# Palletizing robot arm with pedestal and gripper

**Who needs it, and why**
- Packing plants that still stack heavy cartons by hand or with a lifting aid.
- They want one four-axis palletizing robot arm on its own pedestal, with a gripper that handles cartons, layer sheets and empty pallets, so nobody enters the cell between pallets.

**What it handles**
- 160 kg at the tool flange, gripper included; cartons up to 110 kg
- Corrugated cartons from 600 × 400 to 800 × 600 mm, up to 500 mm high
- Layer sheets 1,200 and 1,400 mm long; pallets 1,200 mm long
- Loads stay level throughout

**Where it works**
- Reach: 2.9 m from the turning axis to the tool's centre
- With the tool's centre 1.7 to 2.7 m out: set down cartons whose tops are 850 mm above the floor, and carry a 500 mm carton over a 2,200 mm stack
- Turn: 280° about the pedestal
- Floor space: 1,200 × 1,200 mm
- Indoors, 5 to 40 °C, carton dust

**Speed**
- 50°/s at full load and reach; 90°/s on the main axes when lightly loaded

**Safety**
- Holds its full load in any position without power
- Stop functions to IEC 60204-1; a normal stop must not shake off the load

**Connections**
- Tool flange ISO 9409-1-160-6-M10
- 400 V three-phase, 12 kW; air at 6 bar
- Controls in a separate cabinet

**Mass, volume and cost**
- 1,650 kg complete, without cabinet
- 100 a year
- Works cost of €30,000 at most, without cabinet

**Who makes it**
- A medium-sized machine builder with machining, sheet metal, welding, printing, paint and assembly shops. Regular suppliers offer castings, forgings, mouldings, stampings, extrusions, gears, heat treatment and automation parts.

---

**Keeping weight off the shoulder**

The hard case is 160 kg far out. I start with a lower arm of 1,230 mm and a forearm of 1,420 mm, on a shoulder 420 mm ahead of the waist axis.

A motor at the elbow is the obvious layout. At 2.9 m reach the wrist is 2.21 m from the shoulder, so the payload alone asks at least 160 × 9.81 × 2.21 = 3.5 kN·m there. The elbow's motor and reducer, 90 kg, add 1.1 kN·m. With the links' weight this passes the 4.9 kN·m rating of the reducer size I want.

So I put both drives at the shoulder. One turns the lower arm; the other turns a 360 mm crank, whose push rod rocks the forearm by an equal tail. The shoulder motor then carries the payload only at the elbow's lever: 160 × 9.81 × 1.21 = 1.9 kN·m. The crank motor carries 160 × 9.81 × 1.42 = 2.2 kN·m. With the links I estimate 4.7 and 3.2 kN·m.

The load must stay level. A driven wrist pitch would hold 160 × 9.81 × 0.27 = 424 N·m and need another motor, reducer and brake at the arm's far end. Two more parallelograms do it without a drive: a rear rod, a bell crank on the elbow shaft and a front rod. The price is four more rod eyes. All six take the same bearings, seals and pins.

The parallelogram loses leverage when crank and arm line up, so the controller keeps them 31° to 151° apart. If the worst gravity torque met the worst angle, the push rod would carry 3,200 / (0.36 × sin 151°) = 18 kN. It is ductile iron.

**How high to stand**

On the floor, at 2.7 m, the gripper's pads would rise only to about 1,740 mm. A 500 mm carton over a 2,200 mm stack needs 2,700 mm, plus 100 mm clearance, so the pedestal must be at least 1,060 mm high. Above about 1,470 mm the arm can no longer set down a carton whose top is at 850 mm. I take 1,360 mm.

Two box columns, 420 × 220 × 4 mm, stand between a 20 mm floor plate and a 30 mm top plate. With 8 mm walls and a 30 mm floor plate, 1,050 mm square, the robot would be 215 kg too heavy. A tilting moment of 12 kN·m, over twice the payload's own, bends the columns at about 15 MPa, even if each column bends on its own about its weak axis.

The floor plate measures 900 × 760 mm, so its anchors stand only 120 mm beyond the columns' narrow sides. The same moment pulls 12,000 / 0.54 = 22,200 N at a row of three, 7.4 kN each, and bends the plate at 22,200 × 120 / 60,000 = 44 MPa. Plate and columns together then lean about 0.5 mm per metre, 1.5 mm at 2.9 m. The top plate starts 5 mm thicker and is milled after welding, because the heat distorts it.

**Motors, reducers, brakes**

Shoulder and elbow each get a 48 N·m servo and a cycloidal reducer of 159:1, which give 48 × 159 × 0.8 = 6,100 N·m up to 57°/s. Starting at full load and reach asks an estimated 5,450 N·m of the shoulder, for 0.75 s. The reducer allows 12,250 N·m at starts and 4,900 N·m continuously.

The waist uses the same servo, through 36 and 144 teeth and a hollow 37.3:1 reducer. It gives 48 × 149 × 0.8 = 5,700 N·m, against an estimated 4,000. The flange has a 2 kW servo and 65:1, so 9.5 × 65 × 0.8 = 494 N·m. Both hollow reducers leave the middle free for cables and air.

If all three large axes ended such ramps together at full load, they would ask about 17 kW, gear losses included. So the controller adds up the drives' power and stretches the ramps to stay under 12 kW. At 50°/s the weight asks 4,700 + 3,200 = 7,900 N·m, and 2 s ramps add 1,800 over the three axes. With a tenth lost in motors and drives, that is (7,900 + 1,800) × 0.873 / 0.72 = 11.8 kW. With the bare gripper, lifting at 90°/s asks (7,900 − 2,840) × 1.571 / 0.72 = 11.0 kW. The price is cycle time.

Spring brakes hold the arm without power: 45 × 159 = 7,150 N·m at the shoulder and 32 × 159 = 5,090 N·m at the elbow, each over 1.5 times its gravity torque.

**Iron near the waist, aluminium far out**

At 100 a year, dies for parts this large don't fit the cost aim, and welded links would need many fitted plates round their bearing seats. I sand-cast the links, with 1.5° draft, 3 mm machining stock, and cores for hollows and bores.

The base is grey iron; turntable, lower arm and crank are ductile iron. Forearm, wrist housing, bell crank and rear rod are A356 aluminium; the front rod is an aluminium tube welded to two cast ends. The forearm comes to about 52 kg; in iron it would gain some 85 kg and add 85 × 9.81 × 1.21 = 1.0 kN·m at the shoulder, past the continuous rating.

The arm's pivot shafts and rod pins are turned from 42CrMo4. The arm's covers are laser-cut sheet, and the gripper frame is sawn aluminium profile. Each taper roller pair has a spacer ground to its measured gap less 0.03 mm, so preload doesn't depend on the castings.

**One gripper, three kinds of load**

Side clamps would need room between stacked cartons, so cartons hang from two foam vacuum pads. Together these cover 540 × 320 mm, inside the smallest carton. Their cells measure 76,600 mm² and pull 4,600 N at −0.6 bar. At a friction of 0.5, 110 kg at the arm's full 3.24 m, with 5.36 m/s² sideways as the waist reaches 57°/s in 0.75 s, asks 110 × (9.81 + 2 × 5.36) = 2,260 N, just under half.

A shoulder brake that closes at speed asks 3,850 N. So before each lift the controller checks the measured vacuum against the carton's mass, and leaves on the conveyor any carton that a drive fault would shed. On porous board, at −0.3 bar, that is everything above 110 × 2,300 / 3,850 = 66 kg, or rather less, since a lighter arm stops harder.

Four sprung cups lift the sheets. They stand 39 mm below the pads and have 50 mm of stroke, so they give way to neighbouring cartons. They stay 1,120 mm apart for both sheet lengths, because moving them out for the longer one would take a hand in the cell at each change. The longer sheet's ends hang 140 mm beyond the cups. They bend under 0.14² / 2 of its weight per metre, against 1.12² / 8 in the middle: a sixteenth. Two pairs of hooks close on a pallet of 1,100 to 1,250 mm; a tie link keeps them in step, and pilot check valves shut the air in their cylinders if the supply fails.

A normal stop is category 1: the drives ramp down within the grip's limits, and only then do the brakes close. Air stays on.

The gate's lock is sprung shut and needs current to open. It gets none while a pad's sensor reads vacuum, so nobody walks in under a hanging carton, even in a power cut. A handle inside always opens it.

**Cables through a turning waist**

Cables and air hose enter at the base and rise through the hollow waist. They take its ±162° over 0.58 m of free length, about 280° per metre, so I specify cable made for 360°. Those for wrist and tool run on inside both arms, with free loops at the joints, and air and signals cross the flange in a rotary union.

**Assembly and service**

The waist reducer is screwed under the turntable, then the base under that, and the whole is lowered onto the pedestal's dowels. Crank and lower arm go in as one between the turntable's cheeks, and their reducers, adapters and motors follow from outside. Forearm, bell crank, wrist and rods come next. Then the harness, already fed in at the base, is drawn through the arms, and covers and gripper follow. A 10 mm gauge pin through paired holes sets each axis's zero. Each reducer has a grease inlet and outlet. The encoders' backup cell is changed from outside with the controller on.

**Against the brief**

- Payload: not yet shown. On estimated link weights only 4% is in hand on the shoulder's continuous rating, and 200 / (9.81 × 1.21) = 17 kg more at the elbow would use it up. The links must be weighed before release, and lightened if they pass this; the gripper has 50 kg and must be weighed.
- Cartons, sheets, pallets: met in size, with one cup setting for both sheets; the longer one's sag is to be tested. Missed for porous cartons above about 65 kg, which the controller refuses.
- Level load: met, by equal link lengths.
- Reach: met, 3,238 mm inside the linkage limit.
- Heights: met. The lowest carton top is 741 mm at the worst radius; the pads rise to 3,098 mm at 2.7 m.
- Turn: met, 324°.
- Floor space: met, the floor plate is 900 × 760 mm.
- Speed: 57°/s loaded by motor rating. With the bare gripper at full reach the shoulder asks 3,390 N·m; its motor gives 7,500 × 0.8 / 1.571 = 3,820 at 90°/s, but only 3,100 at 110°/s. Both speeds are to be tested.
- Holding without power: met for the arm, by brake rating. Missed for cartons, which the pads hold only while compressed air lasts.
- Stops, dust and temperature: to be tested.
- Tool flange, voltage, air and separate cabinet: met, with six M10 on a 160 mm circle, 400 V servos, and cylinders and ejectors for 6 bar.
- 12 kW: narrowly missed. The controller's limit counts only the drives, and their 11.8 kW plus 24 V × 10 A = 0.24 kW for brakes, tool and controller leaves nothing for that supply's losses. The limit must be lowered by what the supply draws, with ramps then rather over 2 s at worst; the cycle time is to be tested.
- Mass: not yet shown. The estimate is 1,617 kg, of which the pedestal is 327 kg. The 33 kg in hand must cover cables and grease, so these are to be added up before release, and the first robot is to be weighed.
- Cost: not costed, so missed for now. Sand castings, one servo for three axes, one reducer for two and one set of rod-eye parts serve it.

Some weak spots remain. Porous board may give only −0.3 bar, and its heavy cartons then stay on the conveyor. A full-speed overrun at the waist bends the stop pin, which is then replaced. Its 6 kJ at 65 kN take 6,000 / 65 = 92 mm of travel, and whether the pin, 138 mm proud, still stops the arm has to be worked out; if not, pin or buffers must grow. The wrist casting is thick under its motor pad and may hold a shrinkage void, so I'll cut the first one open there.

Next steps, none yet in the model that follows; all hold up its release:

1. Feed the pads from an air receiver behind a check valve, sized for a holding time agreed with the buyer. Prove the vacuum signal to the gate's lock as far as the cell's risk assessment asks.
2. Fit stronger ejectors, which use more air, or larger pads, to save the porous 110 kg cartons. The present cells need 3,850 / 76,600 = 0.05 N/mm², or −0.5 bar. Test them on such board.
3. Cost the robot from suppliers' quotes.
4. Test how far the longer sheet sags.
5. Lower the drives' 12 kW limit by what the 24 V supply draws.

design.py (build123d, millimetres) builds the pieces and their assembly, and ends with product, the parts list, where each made piece names the folder of its shop programs. Its other words: bodies: what moves as one, the first standing still; joins: how the copies of a body hold; joints: a tree, each at 0 in the pose drawn; flexible: thin and springy; stops: copies that meet at the end of a range; loops: pins that close a linkage; couples: gears, screws, belts and cables; cables: drawn only; order: each copy with the way it comes from, and how far; show: about six seconds of the product at work; stands: false if it is held, hung or bolted down; mounted: what a wall, door or bench holds; yearly: how many are made in a year; spec: the ratings, loads, sizes and flows of such a product; drives: what moves each axis; tools: tool points with their payload; unit: two parts of one bought reducer or screw; tolerances: datums, sizes and fits that matter, by piece. Part 1 of 6:

FILE: design.py
"""Four-axis palletizing robot, 160 kg at the flange, on a pedestal, with a frame gripper for cartons, layer sheets and pallets."""

import math
from collections import defaultdict
from contextlib import contextmanager
from functools import cache
from typing import NamedTuple

from build123d import *


# ---------------------------------------------------------------- sizes
# A link is drawn with x along it and z across the arm; +z is the near side, that of the levelling rods.

WAIST_TURN, ARM_ANGLE, FOREARM_ANGLE = -8, 101.5, 34.5

# Skeleton
SHOULDER_X, SHOULDER_Z = -420, 790
ARM_L, FOREARM_L = 1230, 1420
CRANK_L, TAIL_ANGLE = 360, -3
REAR_L, REAR_ANGLE = 430, 20  # the bell crank's two arms
FRONT_L, FRONT_ANGLE = 395, 137
FLANGE_X, FLANGE_Z = -270, -272  # tool face, from the wrist pivot
LEVEL_PLANE, PUSH_PLANE = 190, -135  # the rods' middle planes

# Pedestal
PEDESTAL_H, PLATE_T, PLATE_CLIP = 1360, 30, 20
FLOOR_W, FLOOR_T, TOP_W, ANCHOR_X, ANCHOR_Y, ANCHOR_D = 900, 20, 760, 400, 330, 24  # both plates are as deep as the top one is wide
COLUMN_W, COLUMN_D, COLUMN_R, COLUMN_X = 220, 420, 30, 240
COLUMN_WALL = 4

# Castings and fits; the patterns' small inside fillets are left out
DRAFT, STOCK, LEAD_IN, TOOLING_D = 1.5, 3, 0.8, 9  # tooling holes hold a casting on the machine
EDGE_BREAK, CAST_BREAK, FLAME_BREAK = 0.5, 1, 2  # chamfers on the cut edges that a hand meets, larger where the outline is cast or flame-cut and strays more
SLIP, PILOT_PLAY, MOTOR_PLAY, PRESS, RUN = 0.02, 0.06, 0.03, 0.08, 0.1
CORD, SEAL_GAP, SPIGOT_H = 2.65, 2, 4  # every O-ring is squeezed by a quarter
CUP_FIT = 0.04  # P7 seats for the bearings' outer rings
PRELOAD, FITTING_STOCK = 0.03, 0.8  # a taper roller pair's spacer is turned long, and ground to the gap measured between its own two cones, less the preload
DOWEL_POSITION = 0.02  # one jig plate places both dowel holes in arm, crank and stop block; the block's take an oversize reamer, and slide over the m6 dowels
GAUGE_D = 10  # each axis is at its zero when a gauge pin slides through a pair of reamed holes
WASHER_M8 = 1.6  # ISO 7089
PITCH = {3: 0.5, 4: 0.7, 5: 0.8, 6: 1, 8: 1.25, 10: 1.5, 12: 1.75, 16: 2, 20: 2.5}
CLEAR = {3: 3.4, 4: 4.5, 5: 5.5, 6: 6.6, 8: 9, 10: 11, 12: 13.5, 16: 17.5, 20: 22}
PIPE_D, PIPE_PITCH = 9.73, 0.907  # G1/8
SUMP_D, PLUG_SUNK = 12, 1  # grease goes in on each reducer's motor side, through its discs and crank bearings, and out on its output side

# Base
DRUM_R, RIM_Z, BASE_H, CEILING_Z = 357, 205, 235, 203
FOOT_R, FOOT_H, FOOT_BOLT_GAP, FOOT_DOWEL_R, FOOT_TOP_D = 445, 55, 48, 476, 92
FOOT_DOWEL_DEPTH, FOOT_SLOT_PLAY = 24, 1  # one dowel centres the base in a round hole; the other only clocks it, in a slot that points at the first
RIM_HOLE_R, RIM_HOLES, RIM_NOTCH_W, RIM_NOTCH_H = 332, 24, 18, 4
BOX_W, BOX_Y, BOX_Z, BOX_H = 300, 500, 118, 204
BOX_CORNER_Y = 332
PANEL_T, SOCKET_X, SOCKET_Y, AIR_AT = 6, 40, (-52, 8), (-86, -52)
BOARD_AT, BOARD_L, BOARD_W, BOARD_T, BOARD_HOLES, BOARD_LIFT, BOARD_PLUG = (-86, 36), 84, 56, 1.6, (74, 46), 10, (28, -8)
HOLDER_AT, HOLDER_PEG = (0, 16.5), (23.24, -6)  # AA cell holder Keystone 2460
CELL_COVER_AT, CELL_COVER_L, CELL_COVER_W, CELL_COVER_H, CELL_COVER_WALL, CELL_EAR_R, CELL_EAR_T = (-86, 30), 94, 78, 41, 2.5, 6, 4
BOARD_LEAD_AT, LEAD_GROMMET_D = (BOARD_AT[0] + BOARD_PLUG[0], 2), 10
EARTH_ANGLE, EARTH_FOOT, PEDESTAL_EARTH = 110, 45, (425, -85)  # earth screws under the ceiling, on the far foot, and on the pedestal beside it
DRAIN_R, DRAIN_Z, DRAIN_PAD, DRAIN_FACE, DRAIN_D, DRAIN_PITCH = 105, 145, 325, 360, 16.66, 1.337  # G3/8

# Waist stop: the dog's buffers take a slow overrun. One at full speed, load and reach (6 kJ) bends the pin, at about 65 kN, and the pin is renewed.
STOP_ANGLE, STOP_R, STOP_PIN_D, STOP_SOCKET, STOP_TOP, STOP_SCREW_Z = 135, 300, 45, 85, 340, 165
DOG_ANGLE, DOG_R, DOG_L, DOG_W, DOG_NOSE, DOG_H, DOG_FLANGE, DOG_BUFFER_Z = 214, 290, 60, 100, 40, 73, 26, -43
ZERO_R, ZERO_EAR_ANGLE, WAIST_ZERO = 268, 60, 90

# Waist drive: hollow cycloidal reducer, centre gear and pinion
TABLE_Z, WAIST_MOTOR_Z, WAIST_MOTOR_ANGLE, WAIST_GEAR_Z, WAIST_SEAL_Z = 354, 440, -15, 374, 436
MODULE, BACKLASH = 2, 0.05
WAIST_TEETH, WAIST_PINION_TEETH, WAIST_RATIO = 144, 36, 37.3
WAIST_CENTRES = MODULE * (WAIST_TEETH + WAIST_PINION_TEETH) / 2
WAIST_CASE_BOLTS, WAIST_OUT_BOLTS, WAIST_GEAR_BOLTS, TUBE_BOLTS = (234, 24, 7.5), (165, 18, 0), (73, 6, 0), (62, 4, 45)  # radius, count, first angle
WAIST_PILOT_D, WAIST_OUT_PILOT_D = 440, 250

# Shoulder and elbow drives, measured outward from each reducer's output face
NEAR_OUTPUT, FAR_OUTPUT = 125, 174
NEAR_RING_R, FAR_RING_R, CHEEK_IN, CHEEK_OUT, CHEEK_BORE = 220, 205, 60, 147, 372
CASE_SEAT, CASE_TOP, CARRIER_TOP, ADAPTER_RIM, MOTOR_FACE = 82, 107, 118, 137, 155
CASE_D, CASE_FLANGE_D, OUT_PILOT_D, OUT_PILOT_H, ARM_RATIO = 284, 325, 140, 6, 159
CASE_BOSS, RIM_SEAL_D = 48, 338  # the boss keeps the case's bolt holes blind
CASE_BOLTS, OUT_BOLTS, ADAPTER_BOLTS = (152, 16, 11.25), (100, 12, 15), (176, 8, 22.5)
GREASE_PLUGS = [(-134, 66), (20, -148)]
SUMP_R, ARM_GREASE_OUT, CRANK_GREASE_OUT = 60, (135, 90, 116), (148, 150, -155)  # an outlet's radius, angle and level
CHEEK_PAD_ANGLE, CHEEK_HOLE_ANGLE, CHEEK_PAD_Y, TUB_BOSS, TUB_BOSS_Y = 117, 136, -230, (-255, 448), -248

# Lower arm: rows of x, back, front, half width
ARM_ROWS = [(0, -168, 168, 110), (175, -144, 174, 110), (350, -117, 175, 110), (525, -100, 171, 110), (700, -91, 158, 110), (875, -89, 141, 110), (1045, -88, 124, 110)]
FORK_ROWS = [ARM_ROWS[-1], (1100, -88, 98, 110), (1150, -88, 88, 132), (ARM_L, -88, 88, 132)]
ARM_SIDE, ARM_CHAMFER, FORK_FLOOR, FORK_GAP, FORK_PAD, FORK_OUT = 110, 20, 1120, 90, 88, 135
ARM_HUB_R, FORK_BOSS_R = 135, 58
ARM_WALL, ARM_HUB_WALL, STUB_BOSS_R, STUB_BOSS_Z = 11, 16, 64, -76  # the hub's far wall is thick only where the stub shaft is screwed on
COVER = [(392, 92, 22), (490, -22, 20), (1040, 10, 40), (1036, 34, 42), (600, 82, 40)]
COVER_T, COVER_SCREWS = 3, [(384, 98), (492, -31), (770, -25), (1068, 22), (820, 88), (600, 111)]
BUMP_X, BUMP_W, BUMP_PAD, BUMP_H, BUFFER_D, BUFFER_H, ZERO_X = 250, 70, 113, 65, 60, 45, 355
ARM_BACK, ARM_FORWARD = 50, 170  # the lower arm's angle at the ends of its range
STUB_BOLTS, STUB_SEAT, CRANK_HUB, CRANK_BEARING_Z = (42, 6, 0), -94, -116, -150
STUB_D, STUB_BEARING_D, STUB_BEARING_W, STUB_RACE_D = 50, 90, 20, 59.5  # NU210: its rollers slide on the race, so only the reducers place arm and crank along the axis
CRANK_BUMP_X, CRANK_BUMP_ANGLE, CRANK_PAD, STOP_LUG_T = 205, -65, -163, 46
ARM_ZERO, ARM_ZERO_R, CRANK_ZERO, CRANK_ZERO_AT = 90, 200, 0, (275, -70)  # the links' angles at zero, and their gauge holes

# Forearm: rows of x, underside, top, half width, and for the tail the side shift
FOREARM_ROWS = [(-FOREARM_L, -62, 62, 76), (-1300, -66, 78, 76), (-1080, -50, 102, 77), (-190, 42, 278, 82), (-150, 46, 280, 82)]
FOREARM_HEAD = [(0, 0, 86), (55, 252, 32), (-165, 258, 26), (-185, 66, 26), (-125, 12, -30)]
TAIL_ROWS = [(62, 62, 276, 82, 0), (270, -15, 116, 50, PUSH_PLANE), (362, -66, 54, 50, PUSH_PLANE)]  # its root is as wide and as high as the head, so that wall runs into wall
TAIL_CORE = [(0, 104, 260, 60, 0), (60, 92, 250, 54, 0), (266, 10, 97, 29, PUSH_PLANE), (330, -30, 44, 29, PUSH_PLANE)]
HEAD_WALL, HUB_COLLAR_R = 19, 106
FOLD_PAD, FOLD_PAD_ANGLE, FOLD_PAD_T, FOLD_SCREW_Z = (-212, 37), 6, 12, 6  # meets the lower arm when the elbow folds too far
FOREARM_WALL, HATCH_AT, HATCH_Z, HATCH_SCREWS = 9, (-600, 95), -84, (50, 4, 45)
OUTLET_X, SADDLE_X, SADDLE_Y = -1335, (-45, 50), 300
TAIL_HOLE = (323, 24)
FOREARM_UP, FOREARM_DOWN = -15, 95

# Rod eyes and their forks
EYE_R, EYE_HALF, EYE_SHOULDER, EAR_R, EAR_IN, EAR_PAD, EAR_OUT = 48, 29, 2, 45, 33, 31, 50
PIN_D, PIN_HEAD_D, PIN_CORE_D = 40, 50, 34
ROD_ABUTMENT = 46  # the most that a 32008 allows at its cone's small face, clear of the cage
ROD_TUBE_D, ROD_TUBE_WALL, ROD_END_L = 40, 5, 300
PAD_L, PAD_W, PAD_T, PAD_PITCH = 110, 44, 18, 70

# Elbow, bell crank and wrist pivots
HUB_HALF, BEARING_BACK, CAP_T = 78, 70, 8
ELBOW_CAP_SCREWS, WRIST_CAP_SCREWS = (72, 4, 45), (53, 4, 45)
BELL_IN, BELL_BACKS, BELL_OUT = 140, (151, 245), 268
WRIST_NEAR, WRIST_FAR, WRIST_BOSS_R, WRIST_HEAD_T, WRIST_HEAD_SCREWS = 186, -150, 68, 8, (38, 4, 45)
WRIST_NUT_Z = WRIST_FAR - 1  # the wrist's collar slides through the far ear and bears the nut, so only the shaft's head places the bearings in the fork

# Wrist drive, heights from the wrist pivot
WRIST_UNDER, WRIST_OUTPUT, WRIST_GEAR_Z, WRIST_ROOF, WRIST_MOTOR_Z, WRIST_MOTOR_ANGLE = -154, -225, -134, -94, -72, 150
WRIST_TEETH, WRIST_PINION_TEETH, WRIST_RATIO, WRIST_PILOT_D = 90, 45, 32.5, 190
WRIST_CENTRES = MODULE * (WRIST_TEETH + WRIST_PINION_TEETH) / 2
WRIST_CASE_BOLTS, WRIST_OUT_BOLTS, WRIST_GEAR_BOLTS, LID_SCREWS = (106, 6, 0), (62, 6, 30), (41, 6, 0), (47, 3, 30)
TOOL_BOLTS, TOOL_PILOT_D, TOOL_DOWEL = (80, 6, 0), 100, (80, 1, 90)  # ISO 9409-1-160-6-M10
MARK_FLAT, MARK_W, MARK_T, MARK_H, MARK_Z = 147, 45, 20, 30, 66  # the zero block on the flange's skirt
SKIRT_GROOVE_Z = 48
FLANGE_SUMP_R, FLANGE_SUMP_D, FLANGE_GREASE_OUT = 35, 6, (100, 12, 18)
UNION_H, UNION_SCREW = 86, polar(LID_SCREWS[0], -30)
UNION_THREAD_D, UNION_PITCH, UNION_THREAD_L, UNION_PILOT_D, UNION_PILOT_L, UNION_FLATS, UNION_NECK = 36, 1.5, 15, 38, 5, 41, 13

# Harness
CLAMP_H, ARM_CLAMPS, LEAD_HOLE = 40, [(520, 30), (850, 25)], (-290, 520)
GROMMET_D, GROMMET_T, DRUM_WALL_Y, DRUM_BEND, DRUM_RUN_Z = 88, 20, 366, 64, 85
HARNESS_SEAT, HARNESS_PLATE_T, HARNESS_SCREWS = 452, 15, (92, 2, 75)
HARNESS_POST_D, HARNESS_POST_WALL, HARNESS_POST_H = 20, 5, 150
HARNESS_Z = HARNESS_SEAT + HARNESS_POST_H
HANGER_ANGLE, HANGER_R, HANGER_LUG_W, HANGER_LUG_H = 50, 56, 24, 44  # its lugs stand between the heads of the reducer's bolts
BUSH_D, BUSH_L, INLET_ANGLE, ARM_OUTLET_Y = 56, 32, 250, -44
FOREARM_INLET, INLET_WAY = Vector(140, 125, 20), Vector(0, 0, 1).rotate(Axis.Y, 39)  # in the tail's near wall, at half its height
ARM_POWER, ARM_SIGNAL, WAIST_POWER, WAIST_SIGNAL, BUNDLE_D = (14, -24, 14), (7, -11, 29), (14, 28, -6), (7, 14, 22), 25  # each motor cable's diameter and its place in the waist
EARTH_LANE = (5, -36, 0)

# Gripper, from the tool face; profiles of the 40 series with slot 8
GRIP_L, GRIP_W, GRIP_PLATE_L, GRIP_PLATE_T, CELL = 1480, 400, 370, 15, 40
RAIL_X, MID_Y = (GRIP_W - CELL) / 2, 205
END_Y = 560  # from here the cups lift layer sheets of 1200 and of 1400
BRACKET_W, BRACKET_T, BRACKET_HOLE = 28, 5, 24
SLOT_W, SLOT_LIP, SLOT_DEEP, CORE_D = 8.2, 4.5, 12.2, 6.8
RAIL_CAP_T, RAIL_CAP_PEG, RAIL_CAP_HOLE, RAIL_CAP_GUIDE = 3, 18, 7, 6  # caps cover the rails' sawn ends
CORE_SEAT = 12.5  # a screw that goes through a profile bears with a washer on its core, not on the slot's lips
UPPER_Z, MIDDLE_Z, LOWER_Z, RAIL_UNDER = (-GRIP_PLATE_T - k * CELL for k in (0.5, 1, 1.5, 2))
PLATE_SCREWS = [(s * RAIL_X, y) for s in (-1, 1) for y in (-150, -50, 50, 150)]
HOOK_X, HOOK_Y, HOOK_Z, HOOK_HEX, HOOK_T, HOOK_L, HOOK_STROKE = 140, 712, -125, 24, 15, 420, 80
SPIKE_X, SPIKE_TIP, SPIKE_L = 362, 15, 20
TIE_X, TIE_R, TIE_T, TIE_W, TIE_GAP = 50, 40, 15, 20, 16
LEVER_T, LEVER_L, CYLINDER_EYE, CYLINDER_PIVOT, CYLINDER_DROP, CYLINDER_D = 12, HOOK_STROKE / math.sqrt(2), 16, 35, -8, 63
CLEVIS_W, CLEVIS_FLOOR = CYLINDER_EYE + 2 * LEVER_T, 19
BLOCK_L, BLOCK_H, BLOCK_SCREW = 56, 50, 19
STEM_X, STEM_L, HOLDER_W, HOLDER_H, FOAM_X, POST_H = 110, 92, 30, 70, 100, 58
FOAM_L, FOAM_W, FOAM_SHIFT, FOAM_BODY, FOAM_T, FOAM_SCREW = 320, 150, -10, 30, 16, -12
FOAM_CELLS, FOAM_LIP, FOAM_WEB = 4, 8, 6
MEMBER_FACE, MEMBER_SCREW_X, PLATE_THREADS = MID_Y + CELL / 2 + COVER_T, 140, (80, 4, 165)  # pitch, count, distance of each row from the middle
VALVE_X, VALVE_SLICES, VALVE_PITCH, VALVE_BASE, VALVE_H = -94, 5, 18, 16, 60
EJECTOR_X, EJECTOR_W, EJECTOR_H = -45, 36, 70
STEM_STROKE = 50  # the cups stand 39 below the foam pads, and give way to the cartons


class Bearing(NamedTuple):
    """A taper roller bearing's catalogue sizes."""
    name: str
    bore: float
    od: float
    width: float
    cone: float
    cup: float
    roller: float
    rollers: int
    angle: float
    lean: float
    apex: float
    reach: float
    grams: tuple

    @property
    def seat(self):
        return self.od - CUP_FIT


ROD_BEARING = Bearing("32008", 40, 68, 19, 19, 14.5, 6.6, 22, 13.856, 12.358, -114.304, 126.157, (89, 181))
WRIST_BEARING = Bearing("30210", 50, 90, 21.75, 20, 17, 9.4, 20, 15.996, 14.12, -127.99, 143.474, (178, 362))
ELBOW_BEARING = Bearing("30214", 70, 125, 26.25, 24, 21, 12.9, 20, 15.996, 14.144, -179.922, 199.5, (412, 838))


class Pivot(NamedTuple):
    """A clevis pin, the eye round it, and its circlip to DIN 471."""
    d: float
    eye: float
    groove: float
    back: float
    lug: float
    hole: float
    gap: float


CYLINDER_JOINT, TIE_JOINT = Pivot(16, 14, 15.2, 2.2, 3.7, 1.7, 3.3), Pivot(10, 11, 9.6, 1.8, 3.3, 1.5, 2.4)
CLIP_T, CLIP_GROOVE, PIVOT_PLAY, PIVOT_GRIP = 1, 1.1, 0.04, CLEVIS_W + 0.2


class Servo(NamedTuple):
    """A servo motor's sizes; the flange's face is z = 0 and the shaft points down."""
    flange: float
    flange_t: float
    body: float
    length: float
    bolts: tuple
    screw: int
    spigot: float
    shaft: float
    shoulder: float
    tip: float
    end_screw: int
    key: tuple  # DIN 6885: width, height, length, depth in the shaft
    seams: tuple = ()  # of the rear cover and its lid


BIG_SERVO = Servo(220, 17, 204, 368, (117.5, 4, 45), 12, 200, 42, 6, 58, 8, (12, 8, 32, 5))  # with the short shaft for reducers
SMALL_SERVO = Servo(150, 14, 150, 222, (82.5, 4, 45), 8, 130, 22, 8, 55, 6, (6, 6, 32, 3.5), (145, 212))
SEAM = 1
BRAKES = {"waist": 16, "shoulder": 45, "elbow": 32, "flange": 6}  # N m at the motor: shoulder and elbow hold 1.5 times their worst load, and no brake is harder than it must be

# ---------------------------------------------------------------- shapes

UP, DOWN, NEAR, FAR, RIGHT, LEFT = (Vector(*v) for v in ((0, 0, 1), (0, 0, -1), (0, -1, 0), (0, 1, 0), (1, 0, 0), (-1, 0, 0)))
STANDING, HANGING = (Align.CENTER, Align.CENTER, Align.MIN), (Align.CENTER, Align.CENTER, Align.MAX)
SLOPE = math.tan(math.radians(DRAFT))
FLIP = Rot(180, 0, 0)


def polar(r, angle, centre=(0, 0)):
    return centre[0] + r * math.cos(math.radians(angle)), centre[1] + r * math.sin(math.radians(angle))


def turned(x, y, angle, centre=(0, 0)):
    return polar(y, angle + 90, polar(x, angle, centre))


def ring(pattern, centre=(0, 0), turn=0):
    """The points of a bolt circle."""
    r, count, first = pattern
    return [polar(r, turn + first + 360 * k / count, centre) for k in range(count)]


def corners(length, width, centre=(0, 0)):
    return [(centre[0] + a * length / 2, centre[1] + b * width / 2) for a, b in ((-1, -1), (1, -1), (1, 1), (-1, 1))]


def oblong(length, width, r, centre=(0, 0), angle=0):
    """The corner circles of a rounded rectangle."""
    return [(*turned(x, y, angle, centre), r) for x, y in corners(length - 2 * r, width - 2 * r)]


def outline(circles, inset=0, z=0):
    """The line that runs anticlockwise round circles (x, y, r) like a belt; a negative r is a hollow."""
    wheels = [(Vector(x, y, z), r - inset) for x, y, r in circles]
    runs = []
    for (a, ra), (b, rb) in zip(wheels, wheels[1:] + wheels[:1]):
        turn = math.atan2((b - a).Y, (b - a).X) - math.acos((ra - rb) / (b - a).length)
        out = Vector(math.cos(turn), math.sin(turn))
        runs.append((a + out * ra, b + out * rb))
    return Wire([e for (p, q), (r, _) in zip(runs, runs[1:] + runs[:1]) for e in (Edge.make_line(p, q), Edge.make_tangent_arc(q, q - p, r))])


def prism(circles, z0, z1):
    return Solid.extrude(Face(outline(circles, 0, z0)), (0, 0, z1 - z0))


def slab(circles, z0, z1, edge=3):
    """A cast plate, drafted both ways from its middle, with broken edges."""
    lean = SLOPE * (z1 - z0) / 2
    return Solid.make_loft([outline(circles, *level) for level in ((lean + edge, z0), (lean, z0 + edge), (0, (z0 + z1) / 2), (lean, z1 - edge), (lean + edge, z1))], ruled=True)


def mound(circles, root, top, inset=None):
    """A cast pad or pocket that narrows from its root to its top."""
    return Solid.make_loft([outline(circles, 0, root), outline(circles, inset or 2 * SLOPE * abs(top - root), top)], ruled=True)


def spun(points, centre=(0, 0)):
    """A body of revolution about z, from (r, z) points."""
    return Solid.revolve(Face(Wire.make_polygon([(r, 0, z) for r, z in points])), 360, Axis.Z).moved(Pos(*centre))


def boss(centre, r, root, top):
    return spun([(0, root), (r, root), (r - SLOPE * abs(top - root), top), (0, top)], centre)


def barrel(centre, r, half):
    """A cast hub across the parting."""
    return spun([(0, -half), (r - SLOPE * half, -half), (r, 0), (r - SLOPE * half, half), (0, half)], centre)


def rod(d, start, way, length):
    return Solid.make_cylinder(d / 2, length, Plane(start, z_dir=way))


def box_section(row, bevel, wall=0):
    """A link's section: a box with bevelled corners, drafted from its middle."""
    x, y0, y1, half, mid = (*row, 0)[:5]
    y0, y1, half, bevel = y0 + wall, y1 - wall, half - wall, bevel - 0.5 * wall
    lean = SLOPE * half
    upper = [(y1, 0), (y1 - lean, half - bevel), (y1 - lean - bevel, half), (y0 + lean + bevel, half), (y0 + lean, half - bevel), (y0, 0)]
    return Wire.make_polygon([(x, y, mid + z) for y, z in upper] + [(x, y, mid - z) for y, z in upper[-2:0:-1]])


def beam(rows, bevel, wall=0, ruled=True):
    return Solid.make_loft([box_section(row, bevel, wall) for row in rows], ruled)


def beam_end(row, bevel, way):
    """The half-round that closes a link about its pivot."""
    x, _, r, half = row
    lean = SLOPE * half
    side = [(0, -half), (r - lean - bevel, -half), (r - lean, bevel - half), (r, 0), (r - lean, half - bevel), (r - lean - bevel, half), (0, half)]
    return Solid.revolve(Face(Wire.make_polygon([(x, -way * y, z) for y, z in side])), 180, Axis((x, 0, 0), UP))


def pin_core(pin, plane):
    return rod(PIN_CORE_D, (*pin, plane - EAR_OUT - STOCK - 1), UP, 2 * (EAR_OUT + STOCK + 1))


def throat(pin, plane, first, last, reach=190):
    """The cored room between a fork's ears, in which a rod swings from one angle to the other; a pad stands on the far ear."""
    fan = [(*polar(reach, first + (last - first) * k / 3, pin), EYE_R + 7) for k in range(4)]
    return prism([(*pin, EYE_R + 7), *fan], plane - EAR_IN, plane + EAR_IN) - boss(pin, PIN_HEAD_D / 2 - 0.5, plane - EAR_IN - 1, plane - EAR_PAD + STOCK) + pin_core(pin, plane)


class Round(NamedTuple):
    """A turned piece: (diameter, from, to) of each step outside and inside; a fourth number is the diameter that a cone ends at."""
    outside: list
    inside: list = []
    edge: float = 0.5
    stock: float = 0  # on the end faces of a blank, whose chamfers there are larger by as much

    def chains(self):
        """The outer and the inner line of the half section as (r, z), with every square outside corner chamfered."""
        lines = []
        for steps, side in ((self.outside, 1), (self.inside, -1)):
            ends = [(s[0] / 2, s[1], (*s, s[0])[3] / 2, s[2]) for s in steps]
            line = []
            for k, (r0, z0, r1, z1) in enumerate(ends):
                c = self.edge * (r0 == r1)
                low = c + self.stock if k == 0 else c * (side * (r0 - ends[k - 1][2]) > c)
                high = c + self.stock if k == len(ends) - 1 else c * (side * (r1 - ends[k + 1][0]) > c)
                points = ([(r0 - side * low, z0), (r0, z0 + low)] if low else [(r0, z0)]) + ([(r1, z1 - high), (r1 - side * high, z1)] if high else [(r1, z1)])
                line += [p for p in points if p not in line[-1:]]
            lines.append(line)
        return lines


def half_section(shape):
    outer, inner = shape.chains()
    return Face(Wire.make_polygon([(r, 0, z) for r, z in outer + (inner or [(0, outer[0][1]), (0, outer[-1][1])])[::-1]]))


# ---------------------------------------------------------------- machined features


class Cut(NamedTuple):
    """A machined feature: its mouth lies at `at`, and the tool comes from `out`."""
    kind: str
    name: str
    at: Vector
    out: Vector
    d: float = 0
    depth: float = 0
    open_d: float = 0  # the opening that is there before the cut
    thread: float = 0  # depth of full thread
    pitch: float = 0
    sink: float = 0
    circles: tuple = ()


def spot(point, level, out):
    """A point on a face that looks along an axis, from the two other coordinates and the face's level."""
    a, b = point
    return Vector(a, b, level) if out.Z else Vector(a, level, b) if out.Y else Vector(level, a, b)


def faced(name, point, level, out, d, open_d=0, over=STOCK + 0.5):
    return [Cut("face", name, spot(point, level, out) + out * over, out, d, over, open_d)]


def pocket(name, circles, level, out, over=STOCK + 0.5):
    return [Cut("pocket", name, spot((0, 0), level, out) + out * over, out, depth=over, circles=tuple(circles))]


def seat(name, point, level, out, d, depth, open_d=0):
    return [Cut("seat", name, spot(point, level, out), out, d, depth, open_d, sink=d + 2 * LEAD_IN)]


def back_faced(name, point, level, out, d, open_d):
    return [Cut("back", name, spot(point, level, out), out, d, 2 * STOCK, open_d)]


def broken(name, circles, level, out, size=CAST_BREAK, inside=False):
    """A chamfer on the rim of a face, or of a hollow in it: one circle, or the belt round several. The tool's tip runs below the chamfer."""
    return [Cut("mouth" if inside else "edge", name, spot((0, 0), level, out), out, depth=size + 1.5, sink=size, circles=tuple(circles))]


def drilled(name, points, level, out, d, depth, sink=0, kind="hole"):
    return [Cut(kind, name, spot(p, level, out), out, d, depth, sink=sink) for p in points]


def countersunk(points, level, out, size, depth):
    return drilled(f"M{size} countersunk", points, level, out, CLEAR[size], depth, sink=2.24 * size)  # ISO 10642


def counterbored(points, level, out, size, depth, head_depth):
    return drilled(f"M{size} clearance", points, level, out, CLEAR[size], depth) + drilled("counterbore", points, level, out, {6: 11, 8: 15, 12: 20, 16: 26}[size], head_depth, kind="flat")


def tapped(name, points, level, out, size, thread, pitch=None):
    pitch = pitch or PITCH[size]
    return [Cut("tap", name, spot(p, level, out), out, size, thread + 2 * pitch, thread=thread, pitch=pitch) for p in points]


def grease_outlet(outlet, sump_r, sump_d, floor, out):
    """From the floor under a reducer's output spigot to a plug in the side."""
    r, angle, z = outlet
    way = Cut("tap", "grease outlet", Vector(*polar(r, angle), z), Vector(*polar(1, angle)), PIPE_D, r - sump_r + sump_d / 2, thread=11, pitch=PIPE_PITCH)
    return drilled("grease sump", [polar(sump_r, angle)], floor, out, sump_d, abs(floor - z) + 1) + [way]


def tooling(points, level, out, depth):
    return drilled("tooling hole", points, level, out, TOOLING_D, depth, kind="tooling")


def tap_drill(cut):
    return round(cut.d - cut.pitch + 0.001, 1)


def chamfer_ring(cut):
    """What a chamfer takes off a rim that lies at z = 0."""
    side, floor = 1 if cut.kind == "edge" else -1, (cut.out.Y - cut.out.Z) * cut.depth
    top, tip = side * cut.sink, side * (cut.depth - cut.sink)
    if len(cut.circles) == 1:
        *centre, r = cut.circles[0]
        return spun([(r - top, 0), (r + tip, 0), (r + tip, floor)], centre)
    cone = mound([(x, y, r + tip) for x, y, r in cut.circles], floor, 0, top + tip)
    return prism([(x, y, r + tip / 2) for x, y, r in cut.circles], floor, 0) - cone if side > 0 else cone


def cutter(cut):
    """The room that a feature leaves."""
    if cut.kind in ("edge", "mouth"):
        return Pos(cut.at) * (chamfer_ring(cut) if cut.out.Z else Plane.XZ * chamfer_ring(cut))
    if cut.kind == "pocket":
        flat = Face(outline(list(cut.circles)))
        return Solid.extrude(Pos(cut.at) * (flat if cut.out.Z else Plane.XZ * flat), -cut.out * cut.depth)
    r = cut.d / 2
    if cut.kind in ("face", "rim"):
        return Plane(cut.at, z_dir=cut.out) * spun([(cut.open_d / 2, 0), (r, 0), (r, -cut.depth), (cut.open_d / 2, -cut.depth)])
    side = [(cut.sink / 2, 0), (r, r - cut.sink / 2)] if cut.sink else [(r, 0)]
    if cut.kind == "tap":
        side += [(r, -cut.thread), (r := tap_drill(cut) / 2, -cut.thread)]
    point = 0.6 * r * (cut.kind in ("hole", "tap", "ream", "tooling"))
    return Plane(cut.at, z_dir=cut.out) * spun([(0, 0), *side, (r, -cut.depth), (0, -cut.depth - point)])


def machine(cuts):
    """Takes the features out of the part that is being built."""
    for name in dict.fromkeys((c.name, c.kind) for c in cuts):
        add([cutter(c) for c in cuts if (c.name, c.kind) == name], mode=Mode.SUBTRACT)


def finished(casting, cuts):
    with BuildPart() as piece:
        add(casting)
        machine(cuts)
    return piece.part


def lathe_piece(shape, cuts=()):
    with BuildPart() as piece:
        revolve(half_section(shape), Axis.Z)
        machine(cuts)
    return piece.part


def eye_cuts(centre):
    """A rod's eye: two faces, and two bearing seats with a shoulder between them."""
    cuts = []
    for out in (UP, DOWN):
        cuts += faced("eye face", centre, out.Z * EYE_HALF, out, 2 * EYE_R + 4, 56) + seat("bearing seat", centre, out.Z * EYE_HALF, out, ROD_BEARING.seat, EYE_HALF - EYE_SHOULDER, 60)
        cuts += broken("eye face", [(*centre, EYE_R - SLOPE * EYE_HALF)], out.Z * EYE_HALF, out)
    return cuts


def fork_cuts(pin, plane, near=UP):
    """A fork's two ears, bored in line for the stepped pin."""
    s = near.Z + near.Y
    return (faced("ear face", pin, s * (plane + EAR_OUT), near, 68, 30) + seat("pin head bore", pin, s * (plane + EAR_OUT), near, PIN_HEAD_D, EAR_OUT + EAR_PAD, PIN_CORE_D)
            + seat("pin bore", pin, s * (plane - EAR_PAD), near, PIN_D, EAR_OUT - EAR_PAD + 1.5, PIN_CORE_D) + faced("washer face", pin, s * (plane - EAR_OUT), -near, 68, 30))


def ear_pads(pin, plane):
    return [boss(pin, 32, plane + s * (EAR_OUT - 5), plane + s * (EAR_OUT + STOCK)) for s in (1, -1)]


ELBOW, WRIST, SHOULDER = (ARM_L, 0), (-FOREARM_L, 0), (SHOULDER_X, SHOULDER_Z)
TAIL_PIN, CRANK_PIN = polar(CRANK_L, TAIL_ANGLE), (CRANK_L, 0)
REAR_PIN, FRONT_PIN, ANCHOR_PIN = polar(REAR_L, REAR_ANGLE), polar(FRONT_L, FRONT_ANGLE), polar(REAR_L, REAR_ANGLE, SHOULDER)
AXIS, FLANGE = (0, 0), (FLANGE_X, 0)
WAIST_MOTOR, WRIST_MOTOR = polar(WAIST_CENTRES, WAIST_MOTOR_ANGLE), polar(WRIST_CENTRES, WRIST_MOTOR_ANGLE, FLANGE)

# ---------------------------------------------------------------- pedestal and base

FEET = (45, 135, 225, 315)
FOOT_BOLTS = [turned(FOOT_R, s * FOOT_BOLT_GAP / 2, a) for a in FEET for s in (-1, 1)]
FOOT_DOWELS = [polar(FOOT_DOWEL_R, a) for a in FEET[::2]]
ANCHORS = [(a * ANCHOR_X, b * ANCHOR_Y) for a in (-1, 0, 1) for b in (-1, 0, 1) if a or b]
FLOOR_CUTS = drilled("M20 anchor hole", ANCHORS, FLOOR_T, UP, ANCHOR_D, FLOOR_T + 1, sink=ANCHOR_D + 2 * EDGE_BREAK)
BASE_EARTH_AT, FOOT_EARTH_AT, TOP_EARTH_AT = polar(WAIST_OUT_BOLTS[0], EARTH_ANGLE), polar(FOOT_DOWEL_R, EARTH_FOOT), turned(*PEDESTAL_EARTH, EARTH_FOOT)
HANGER_X, HANGER_Y = polar(WAIST_OUT_BOLTS[0], HANGER_ANGLE)
HANGER_SCREWS = [(s * HANGER_X, HANGER_Y) for s in (-1, 1)]
TOP_CUTS = (tapped("base bolt", FOOT_BOLTS, PLATE_T, UP, 20, PLATE_T + 6) + drilled("dowel hole", FOOT_DOWELS, PLATE_T, UP, 16, 20, kind="ream")
            + tapped("earth screw", [TOP_EARTH_AT], PLATE_T, UP, 6, 12))
TOP_STOCK, TOP_ISLAND_D = 35, 560  # the top is milled flat after welding; the middle, which the hollow base hides, stays as rolled
HAND_HOLE, HAND_HOLE_EDGE = oblong(2 * COLUMN_X - COLUMN_W - 40, 420, 60), 5  # between the columns, to reach the harness and the drain hose; its edge is rounded
TOP_TOOLING = tooling(ring((255, 12, 0)), TOP_STOCK, UP, TOP_STOCK + 1)


def clipped_plate(width, thickness, cuts):
    with BuildPart() as plate:
        Box(width, TOP_W, thickness, align=STANDING)
        chamfer(plate.edges().filter_by(Axis.Z), PLATE_CLIP)
        chamfer(plate.edges().filter_by(Plane.XY), FLAME_BREAK)
        machine(cuts)
    return plate.part


def make_floor_plate():
    return clipped_plate(FLOOR_W, FLOOR_T, FLOOR_CUTS)


def make_top_plate():
    with BuildPart() as plate:
        add(clipped_plate(TOP_W, PLATE_T, TOP_CUTS))
        Cylinder(TOP_ISLAND_D / 2, TOP_STOCK, align=STANDING)
        add(prism(HAND_HOLE, 0, TOP_STOCK), mode=Mode.SUBTRACT)
        fillet(plate.faces().sort_by(Axis.Z)[-1].inner_wires()[0].edges(), HAND_HOLE_EDGE)
        chamfer(plate.faces().sort_by(Axis.Z)[0].inner_wires().sort_by(SortBy.LENGTH)[-1].edges(), FLAME_BREAK)
        machine(TOP_TOOLING)
    return plate.part


COLUMN_L = PEDESTAL_H - PLATE_T - FLOOR_T
COLUMN_CUTS = drilled("weld vent", [(0, 80)], COLUMN_D / 2, FAR, 6, COLUMN_WALL + 1)


def make_column():
    with BuildPart() as column:
        with BuildSketch():
            RectangleRounded(COLUMN_W, COLUMN_D, COLUMN_R)
            RectangleRounded(COLUMN_W - 2 * COLUMN_WALL, COLUMN_D - 2 * COLUMN_WALL, COLUMN_R - COLUMN_WALL, mode=Mode.SUBTRACT)
        extrude(amount=COLUMN_L)
        machine(COLUMN_CUTS)
    return column.part


PANEL_SCREWS = [(x, y) for x in (-138, 0, 138) for y in (-90, 90)]
STOP_AT, STOP_WAY, DECK_Z = polar(STOP_R, STOP_ANGLE), Vector(*polar(1, STOP_ANGLE)), 222
FOOT_SLOT = [(*polar(FOOT_DOWEL_R + s * FOOT_SLOT_PLAY, FEET[2]), (16 + RUN) / 2) for s in (-1, 1)]
BASE_CUTS = (
    tooling(ring((264, 6, 45)), DECK_Z + 1, UP, 24)
    + faced("sole", AXIS, 0, DOWN, 700, 610) + [c for a in FEET for c in pocket("foot sole", oblong(200, 260, 45, polar(410, a), a), 0, DOWN)]
    + faced("bolt face", AXIS, CEILING_Z, DOWN, 372, 288)
    + faced("reducer face", AXIS, BASE_H, UP, 506, 150) + seat("reducer pilot", AXIS, BASE_H, UP, WAIST_OUT_PILOT_D, 9, 160)
    + faced("rim", AXIS, RIM_Z, UP, 2 * DRUM_R + 4, 612)
    + pocket("zone switch seat", oblong(220, 40, 11, (0, -364)), RIM_Z - 24, UP, over=24.5) + tapped("zone switch screw", [(x, RIM_Z - 12) for x in (-72, 0, 72)], -344, NEAR, 6, 12)
    + faced("stop pin face", STOP_AT, RIM_Z - 3, UP, 60, 36, over=DECK_Z + 4 - RIM_Z) + seat("stop pin socket", STOP_AT, RIM_Z - 3, UP, STOP_PIN_D, STOP_SOCKET - 3, 36)
    + [Cut("tap", "stop pin screw", STOP_WAY * DRUM_R + UP * STOP_SCREW_Z, STOP_WAY, 12, 44, thread=40, pitch=PITCH[12])]
    + drilled("gauge hole", [polar(ZERO_R, ZERO_EAR_ANGLE + WAIST_ZERO)], DECK_Z, UP, GAUGE_D, 13, kind="ream")
    + drilled("drain way", [(DRAIN_R, 0)], BASE_H - 9, UP, 25, 17) + tapped("drain", [(0, DRAIN_Z)], DRAIN_FACE, RIGHT, DRAIN_D, DRAIN_FACE - DRAIN_PAD + 4, DRAIN_PITCH)
    + [c for a in FEET for c in faced("foot top", polar(FOOT_R, a), FOOT_H, UP, FOOT_TOP_D) + broken("foot top", [(*polar(FOOT_R, a), FOOT_TOP_D / 2)], FOOT_H + STOCK, UP, inside=True)]
    + broken("reducer face", [(*AXIS, 250)], BASE_H, UP)
    + pocket("panel face", oblong(BOX_W + 16, BOX_H + 16, 14, (0, BOX_Z)), BOX_Y, FAR)
    + drilled("foot bolt", FOOT_BOLTS, FOOT_H, UP, CLEAR[20], FOOT_H + 1)
    + drilled("dowel hole", FOOT_DOWELS[:1], 0, DOWN, 16 + SLIP, FOOT_DOWEL_DEPTH, kind="ream") + pocket("dowel slot", FOOT_SLOT, FOOT_DOWEL_DEPTH, DOWN, FOOT_DOWEL_DEPTH)
    + drilled("reducer bolt", ring(WAIST_OUT_BOLTS), BASE_H, UP, CLEAR[16], BASE_H - CEILING_Z + 1)
    + tapped("stop position", ring((RIM_HOLE_R, RIM_HOLES, 180 / RIM_HOLES)), RIM_Z, UP, 16, 20)
    + tapped("hanger screw", HANGER_SCREWS, CEILING_Z, DOWN, 8, 18)
    + tapped("earth screw", [BASE_EARTH_AT], CEILING_Z, DOWN, 6, 12) + tapped("earth screw", [FOOT_EARTH_AT], FOOT_H, UP, 6, 12)
    + tapped("panel screw", [(x, BOX_Z + y) for x, y in PANEL_SCREWS], BOX_Y, FAR, 6, 14))


@cache
def drum_hollow():
    """The inside of the drum and the feet, round the bosses for stop pin and drain."""
    with BuildPart() as hollow:
        add(spun([(0, -10), (312, -10), (312, 18), (326, 32), (326, 60), (341, 150), (341, 162), (333, 172), (316, 172), (300, 186), (278, 204), (250, 204), (240, 210), (190, 210),
                  (183, CEILING_Z - STOCK), (147, CEILING_Z - STOCK), (140, 210), (80, 210), (80, 250), (0, 250)]))
        with PolarLocations(0, len(FEET), FEET[0]):
            add(mound(oblong(86, 130, 22, (335, 0)), -10, 52, 14))
        add(Solid.make_loft([outline([(*STOP_AT, r), *((*turned(350, y, STOP_ANGLE), 6) for y in (-r, r))], 0, z) for r, z in ((40, RIM_Z - STOP_SOCKET - 16), (46, RIM_Z + 2))], ruled=True), mode=Mode.SUBTRACT)
        add(rod(40, (DRAIN_PAD, 0, DRAIN_Z), RIGHT, 20), mode=Mode.SUBTRACT)
    return hollow.part


@cache
def box_hollow():
    """The inside of the connector box, and the harness's way into the drum."""
    with BuildPart() as hollow:
        add(Plane.XZ * prism(oblong(BOX_W - 26, BOX_H - 26, 12, (0, BOX_Z)), 22 - BOX_Y, -DRUM_WALL_Y))
        add(Plane.XZ * prism(oblong(BOX_W - 46, BOX_H - 46, 12, (0, BOX_Z)), -BOX_Y - 60, -400))
        drum = spun([(0, 0), (348, 0), (348, 60), (DRUM_R + 3, 150), (DRUM_R + 3, BASE_H), (0, BASE_H)])  # round the grommet's collar the box is cored out to the drum's wall
        collar = rod(GROMMET_D + 28, (0, 300, DRUM_RUN_Z), FAR, 100)
        add(Plane.XZ * mound(oblong(BOX_W - 30, BOX_H - 30, 12, (0, BOX_Z)), -DRUM_WALL_Y - 1, -BOX_CORNER_Y) - drum - collar)
        add(rod(GROMMET_D, (0, 300, DRUM_RUN_Z), FAR, 100))
    return hollow.part


def stop_pin_core():
    return rod(STOP_PIN_D - 2 * STOCK - 1, (*STOP_AT, RIM_Z - STOP_SOCKET - 30), UP, 170)


@cache
def base_casting():
    with BuildPart() as base:
        add(spun([(0, -STOCK), (346, -STOCK), (346, 52), (341, 58), (DRUM_R, 150), (DRUM_R, 198), (349, RIM_Z + STOCK), (314, RIM_Z + STOCK), (310, RIM_Z - 2), (303, RIM_Z - 2),
                  (278, DECK_Z), (253, DECK_Z), (249, BASE_H + STOCK), (0, BASE_H + STOCK)]))
        with PolarLocations(0, len(FEET), FEET[0]):
            add(mound([(FOOT_R, 0, 52), (360, 0, 60)], -STOCK, FOOT_H + STOCK))
            add(Solid.make_loft([outline([(300, -w, 12), (x, -w + 38, 14), (x, w - 38, 14), (300, w, 12)], 0, z) for x, w, z in ((384, 118, -STOCK), (382, 116, 60), (334, 100, 96))], ruled=True))
        box = oblong(BOX_W, BOX_H, 14, (0, BOX_Z))
        add(Plane.XZ * prism(box, CAST_BREAK - BOX_Y, -318))
        add(Plane.XZ * mound(box, CAST_BREAK - BOX_Y, -BOX_Y - STOCK, STOCK + CAST_BREAK))  # its bevel is cast, and outlasts the facing
        add(rod(40, (DRAIN_FACE, 0, DRAIN_Z), LEFT, 15))  # pad for the drain plug
        add(spun([(316, RIM_Z + STOCK), (DRUM_R + 4, RIM_Z + STOCK), (DRUM_R + 10, BASE_H), (316, BASE_H)]), mode=Mode.SUBTRACT)
        notches = [360 * k / RIM_HOLES for k in range(RIM_HOLES)]  # they part the rim into one pad for each stop position
        flank = ((2, RIM_Z - RIM_NOTCH_H), (CAST_BREAK, RIM_Z - CAST_BREAK), (-STOCK - 1, RIM_Z + STOCK + 1))  # bevelled where the rim is faced
        add([Solid.make_loft([outline(oblong(80, RIM_NOTCH_W, 4, polar(RIM_HOLE_R + 12, a), a), *level) for level in flank], ruled=True) for a in notches if a != STOP_ANGLE], mode=Mode.SUBTRACT)
        add([drum_hollow(), box_hollow(), stop_pin_core()], mode=Mode.SUBTRACT)
    return base.part


def make_base():
    return finished(base_casting(), BASE_CUTS)


# ---------------------------------------------------------------- turntable

# The tub that carries the cheeks forward: corner circles at each height
TUB = [(364, [(-150, -75, 88), (-138, -188, 26), (-70, 216, 26), (-140, 90, 92)]),
       (470, [(-330, -152, 85), (-155, -218, 26), (-115, 256, 26), (-330, 184, 85)]),
       (580, [(-515, -226, 38), (-172, -239, 26), (-170, 287, 26), (-515, 274, 38)]),
       (660, [(-545, -226, 38), (-180, -239, 26), (-225, 287, 26), (-535, 274, 38)])]
TUB_LIP, NEAR_WALL, FAR_WALL, BUTTRESS_T = 584, -2 - NEAR_OUTPUT - CHEEK_IN, 2 + FAR_OUTPUT + CHEEK_IN, 40
# Its hollow leaves the sides as thick as the cheeks that stand on them
TUB_HOLLOW = [(380, [(-150, -75, 68), (-20, -172, 6), (-20, 190, 6), (-140, 90, 72)]),
              *((z, [(front + near, NEAR_WALL + near, near), (-20, NEAR_WALL + 6, 6), (-20, FAR_WALL - 6, 6), (front + far, FAR_WALL - far, far)])
                for z, front, near, far in ((470, -379, 50, 20), (560, -492, 20, 10), (TUB_LIP, -492, 20, 10)))]
TUB_RECESS = [(-460, 575, 20), (-300, 520, 20), (-195, 545, 20), (-205, 630, 20), (-460, 630, 20)]
CHEEKS = ((NEAR, NEAR_OUTPUT, NEAR_RING_R), (FAR, FAR_OUTPUT, FAR_RING_R))
DOG_SCREWS = corners(30, DOG_W - 30, (DOG_R, 0))
ARM_LUGS = [(ARM_FORWARD + 1, 1), (ARM_BACK - 1, -1)]  # the stop block's angle when its buffer meets the lug, and the lug's side
CRANK_LUGS = [(end + TAIL_ANGLE + CRANK_BUMP_ANGLE + side, side) for end, side in ((FOREARM_DOWN, 1), (FOREARM_UP, -1))]
ARM_LUG_END, CRANK_LUG_END = BUMP_X + 30, CRANK_BUMP_X + 27
TABLE_FEET = [((SHOULDER_X, out.Y * (output + 100)), SHOULDER_Z + r - 1.5) for out, output, r in CHEEKS] + [((ANCHOR_PIN[0], -231.5), ANCHOR_PIN[1] + EAR_R - 2)]  # cut off after the first set-up
TABLE_PLUGS = [polar(125, 110), polar(125, 215)]


def on_lug(lug, along, behind):
    """A point of a stop lug: along it from the shoulder, and behind the face that the buffer meets."""
    angle, side = lug
    return turned(along, side * (BUMP_W / 2 + BUFFER_H + behind), angle, SHOULDER)

def stop_lug(lug, end, y0, y1, *heel):
    """A lug between two levels across the arm; `heel` holds the corners of its back."""
    points = [(158, 8), (end - 8, 8), *heel]
    return Plane.XZ * prism([(*on_lug(lug, *p), 8) for p in points[::lug[1]]], -y1, -y0)


def lifting_thread(at, y, angle):
    """For an M20 swivel hoist ring; the three lie round the centre of gravity, with the lower arm upright and the forearm folded."""
    return [Cut("tap", "lifting thread", spot(at, y, FAR), spot(polar(1, angle), 0, FAR), 20, 37, thread=32, pitch=PITCH[20])]


def cheek_cuts(out, output, r):
    level = lambda z: out.Y * (output + z)
    return (faced("cheek face", SHOULDER, level(CHEEK_OUT), out, 2 * r + 4, CHEEK_BORE - 10)
            + seat("adapter bore", SHOULDER, level(CHEEK_OUT), out, CHEEK_BORE, CHEEK_OUT - CASE_SEAT, CHEEK_BORE - 2 * STOCK)
            + faced("reducer seat", SHOULDER, level(CASE_SEAT), out, CHEEK_BORE - 2, CASE_D - 10, over=STOCK + 1)
            + seat("reducer bore", SHOULDER, level(CASE_SEAT), out, CASE_D, CASE_SEAT - CASE_BOSS + 1, CASE_D - 2 * STOCK)
            + tapped("reducer screw", ring(CASE_BOLTS, SHOULDER), level(CASE_SEAT), out, 12, 23)
            + tapped("adapter screw", ring(ADAPTER_BOLTS, SHOULDER), level(CASE_SEAT), out, 8, 25))


TURNTABLE_CUTS = (
    drilled("grease hole", TABLE_PLUGS, 428, UP, 8.8, 20, kind="tooling") + tooling([(-100, 780), (-60, 610)], -220, NEAR, 36)
    + tooling(ring(BIG_SERVO.bolts, WAIST_MOTOR, WAIST_MOTOR_ANGLE)[::3] + [turned(100, s * 62, WAIST_MOTOR_ANGLE, WAIST_MOTOR) for s in (-1, 1)], WAIST_MOTOR_Z + STOCK, UP, 38)
    + [c for p, z in TABLE_FEET for c in faced("cast foot", p, z, UP, 52, over=SHOULDER_Z + NEAR_RING_R + STOCK + 0.5 - z)]
    + faced("reducer face", AXIS, TABLE_Z, DOWN, 516, 424) + pocket("dog slot", oblong(DOG_L + 33, DOG_W + RUN, 11, polar(DOG_R + 5, DOG_ANGLE), DOG_ANGLE), TABLE_Z + DOG_FLANGE, DOWN, DOG_FLANGE + STOCK + 0.5)
    + seat("reducer pilot", AXIS, TABLE_Z, DOWN, WAIST_PILOT_D, 10, 428)
    + pocket("motor face", oblong(236, 236, 14, WAIST_MOTOR, WAIST_MOTOR_ANGLE), WAIST_MOTOR_Z, UP) + seat("motor spigot", WAIST_MOTOR, WAIST_MOTOR_Z, UP, BIG_SERVO.spigot, SPIGOT_H + SEAL_GAP, 86)
    + faced("seal face", AXIS, WAIST_SEAL_Z, UP, 134, 100, over=WAIST_MOTOR_Z + STOCK + 0.5 - WAIST_SEAL_Z) + seat("seal bore", AXIS, WAIST_SEAL_Z, UP, 120, 12, 108)
    + [c for cheek in CHEEKS for c in cheek_cuts(*cheek)] + fork_cuts(ANCHOR_PIN, LEVEL_PLANE, NEAR)
    + tapped("waist screw", ring(WAIST_CASE_BOLTS), TABLE_Z, DOWN, 12, 24) + tapped("dog screw", [turned(*p, DOG_ANGLE) for p in DOG_SCREWS], TABLE_Z + DOG_FLANGE, DOWN, 12, 25)
    + tapped("motor screw", ring(BIG_SERVO.bolts, WAIST_MOTOR, WAIST_MOTOR_ANGLE), WAIST_MOTOR_Z, UP, 12, 21)
    + tapped("grease plug", TABLE_PLUGS, 428, UP, PIPE_D, 10, PIPE_PITCH)
    + [c for p in ring(HARNESS_SCREWS) for c in faced("holder boss", p, HARNESS_SEAT, UP, 36)] + tapped("holder screw", ring(HARNESS_SCREWS), HARNESS_SEAT, UP, 8, 18)
    + tapped("equipment thread", [TUB_BOSS], TUB_BOSS_Y, NEAR, 12, 20)
    + [Cut("tap", "cheek thread", spot(polar(NEAR_RING_R, CHEEK_HOLE_ANGLE, SHOULDER), CHEEK_PAD_Y, FAR), spot(polar(1, CHEEK_HOLE_ANGLE), 0, FAR), 8, 16, thread=13, pitch=PITCH[8])]
    + drilled("waist gauge hole", [polar(ZERO_R, ZERO_EAR_ANGLE)], 386, UP, GAUGE_D, 36, kind="ream")
    + drilled("shoulder gauge hole", [polar(ARM_ZERO_R, ARM_ZERO, SHOULDER)], -NEAR_OUTPUT - CHEEK_OUT, NEAR, GAUGE_D, CHEEK_OUT - CHEEK_IN + 1, kind="ream")
    + drilled("elbow gauge hole", [turned(*CRANK_ZERO_AT, CRANK_ZERO, SHOULDER)], FAR_WALL + BUTTRESS_T, FAR, GAUGE_D, BUTTRESS_T + 1, kind="ream")
    + [c for lug in ARM_LUGS for c in lifting_thread(on_lug(lug, ARM_LUG_END, STOP_LUG_T / 2), -192, lug[0])]
    + lifting_thread(on_lug(CRANK_LUGS[0], 192, STOP_LUG_T), FAR_WALL + BUTTRESS_T / 2, CRANK_LUGS[0][0] + 90))


def turntable_hollows():
    """The cored rooms."""
    bore = spun([(0, 20), (CASE_D / 2 - STOCK, 20), (CASE_D / 2 - STOCK, CASE_SEAT + STOCK), (CHEEK_BORE / 2 - STOCK, CASE_SEAT + STOCK), (CHEEK_BORE / 2 - STOCK, 200), (0, 200)])
    return [spun([(0, 290), (214, 290), (214, 374), (160, 410), (54, 410), (54, 470), (0, 470)]) + rod(86, (*WAIST_MOTOR, 366), UP, 110),
            *(Plane((SHOULDER_X, 0, SHOULDER_Z), z_dir=out).offset(output) * bore for out, output, _ in CHEEKS),
            rod(BUSH_D, (LEAD_HOLE[0], -330, LEAD_HOLE[1]), FAR, 710), Plane.XZ * throat(ANCHOR_PIN, LEVEL_PLANE, 0, 135)]
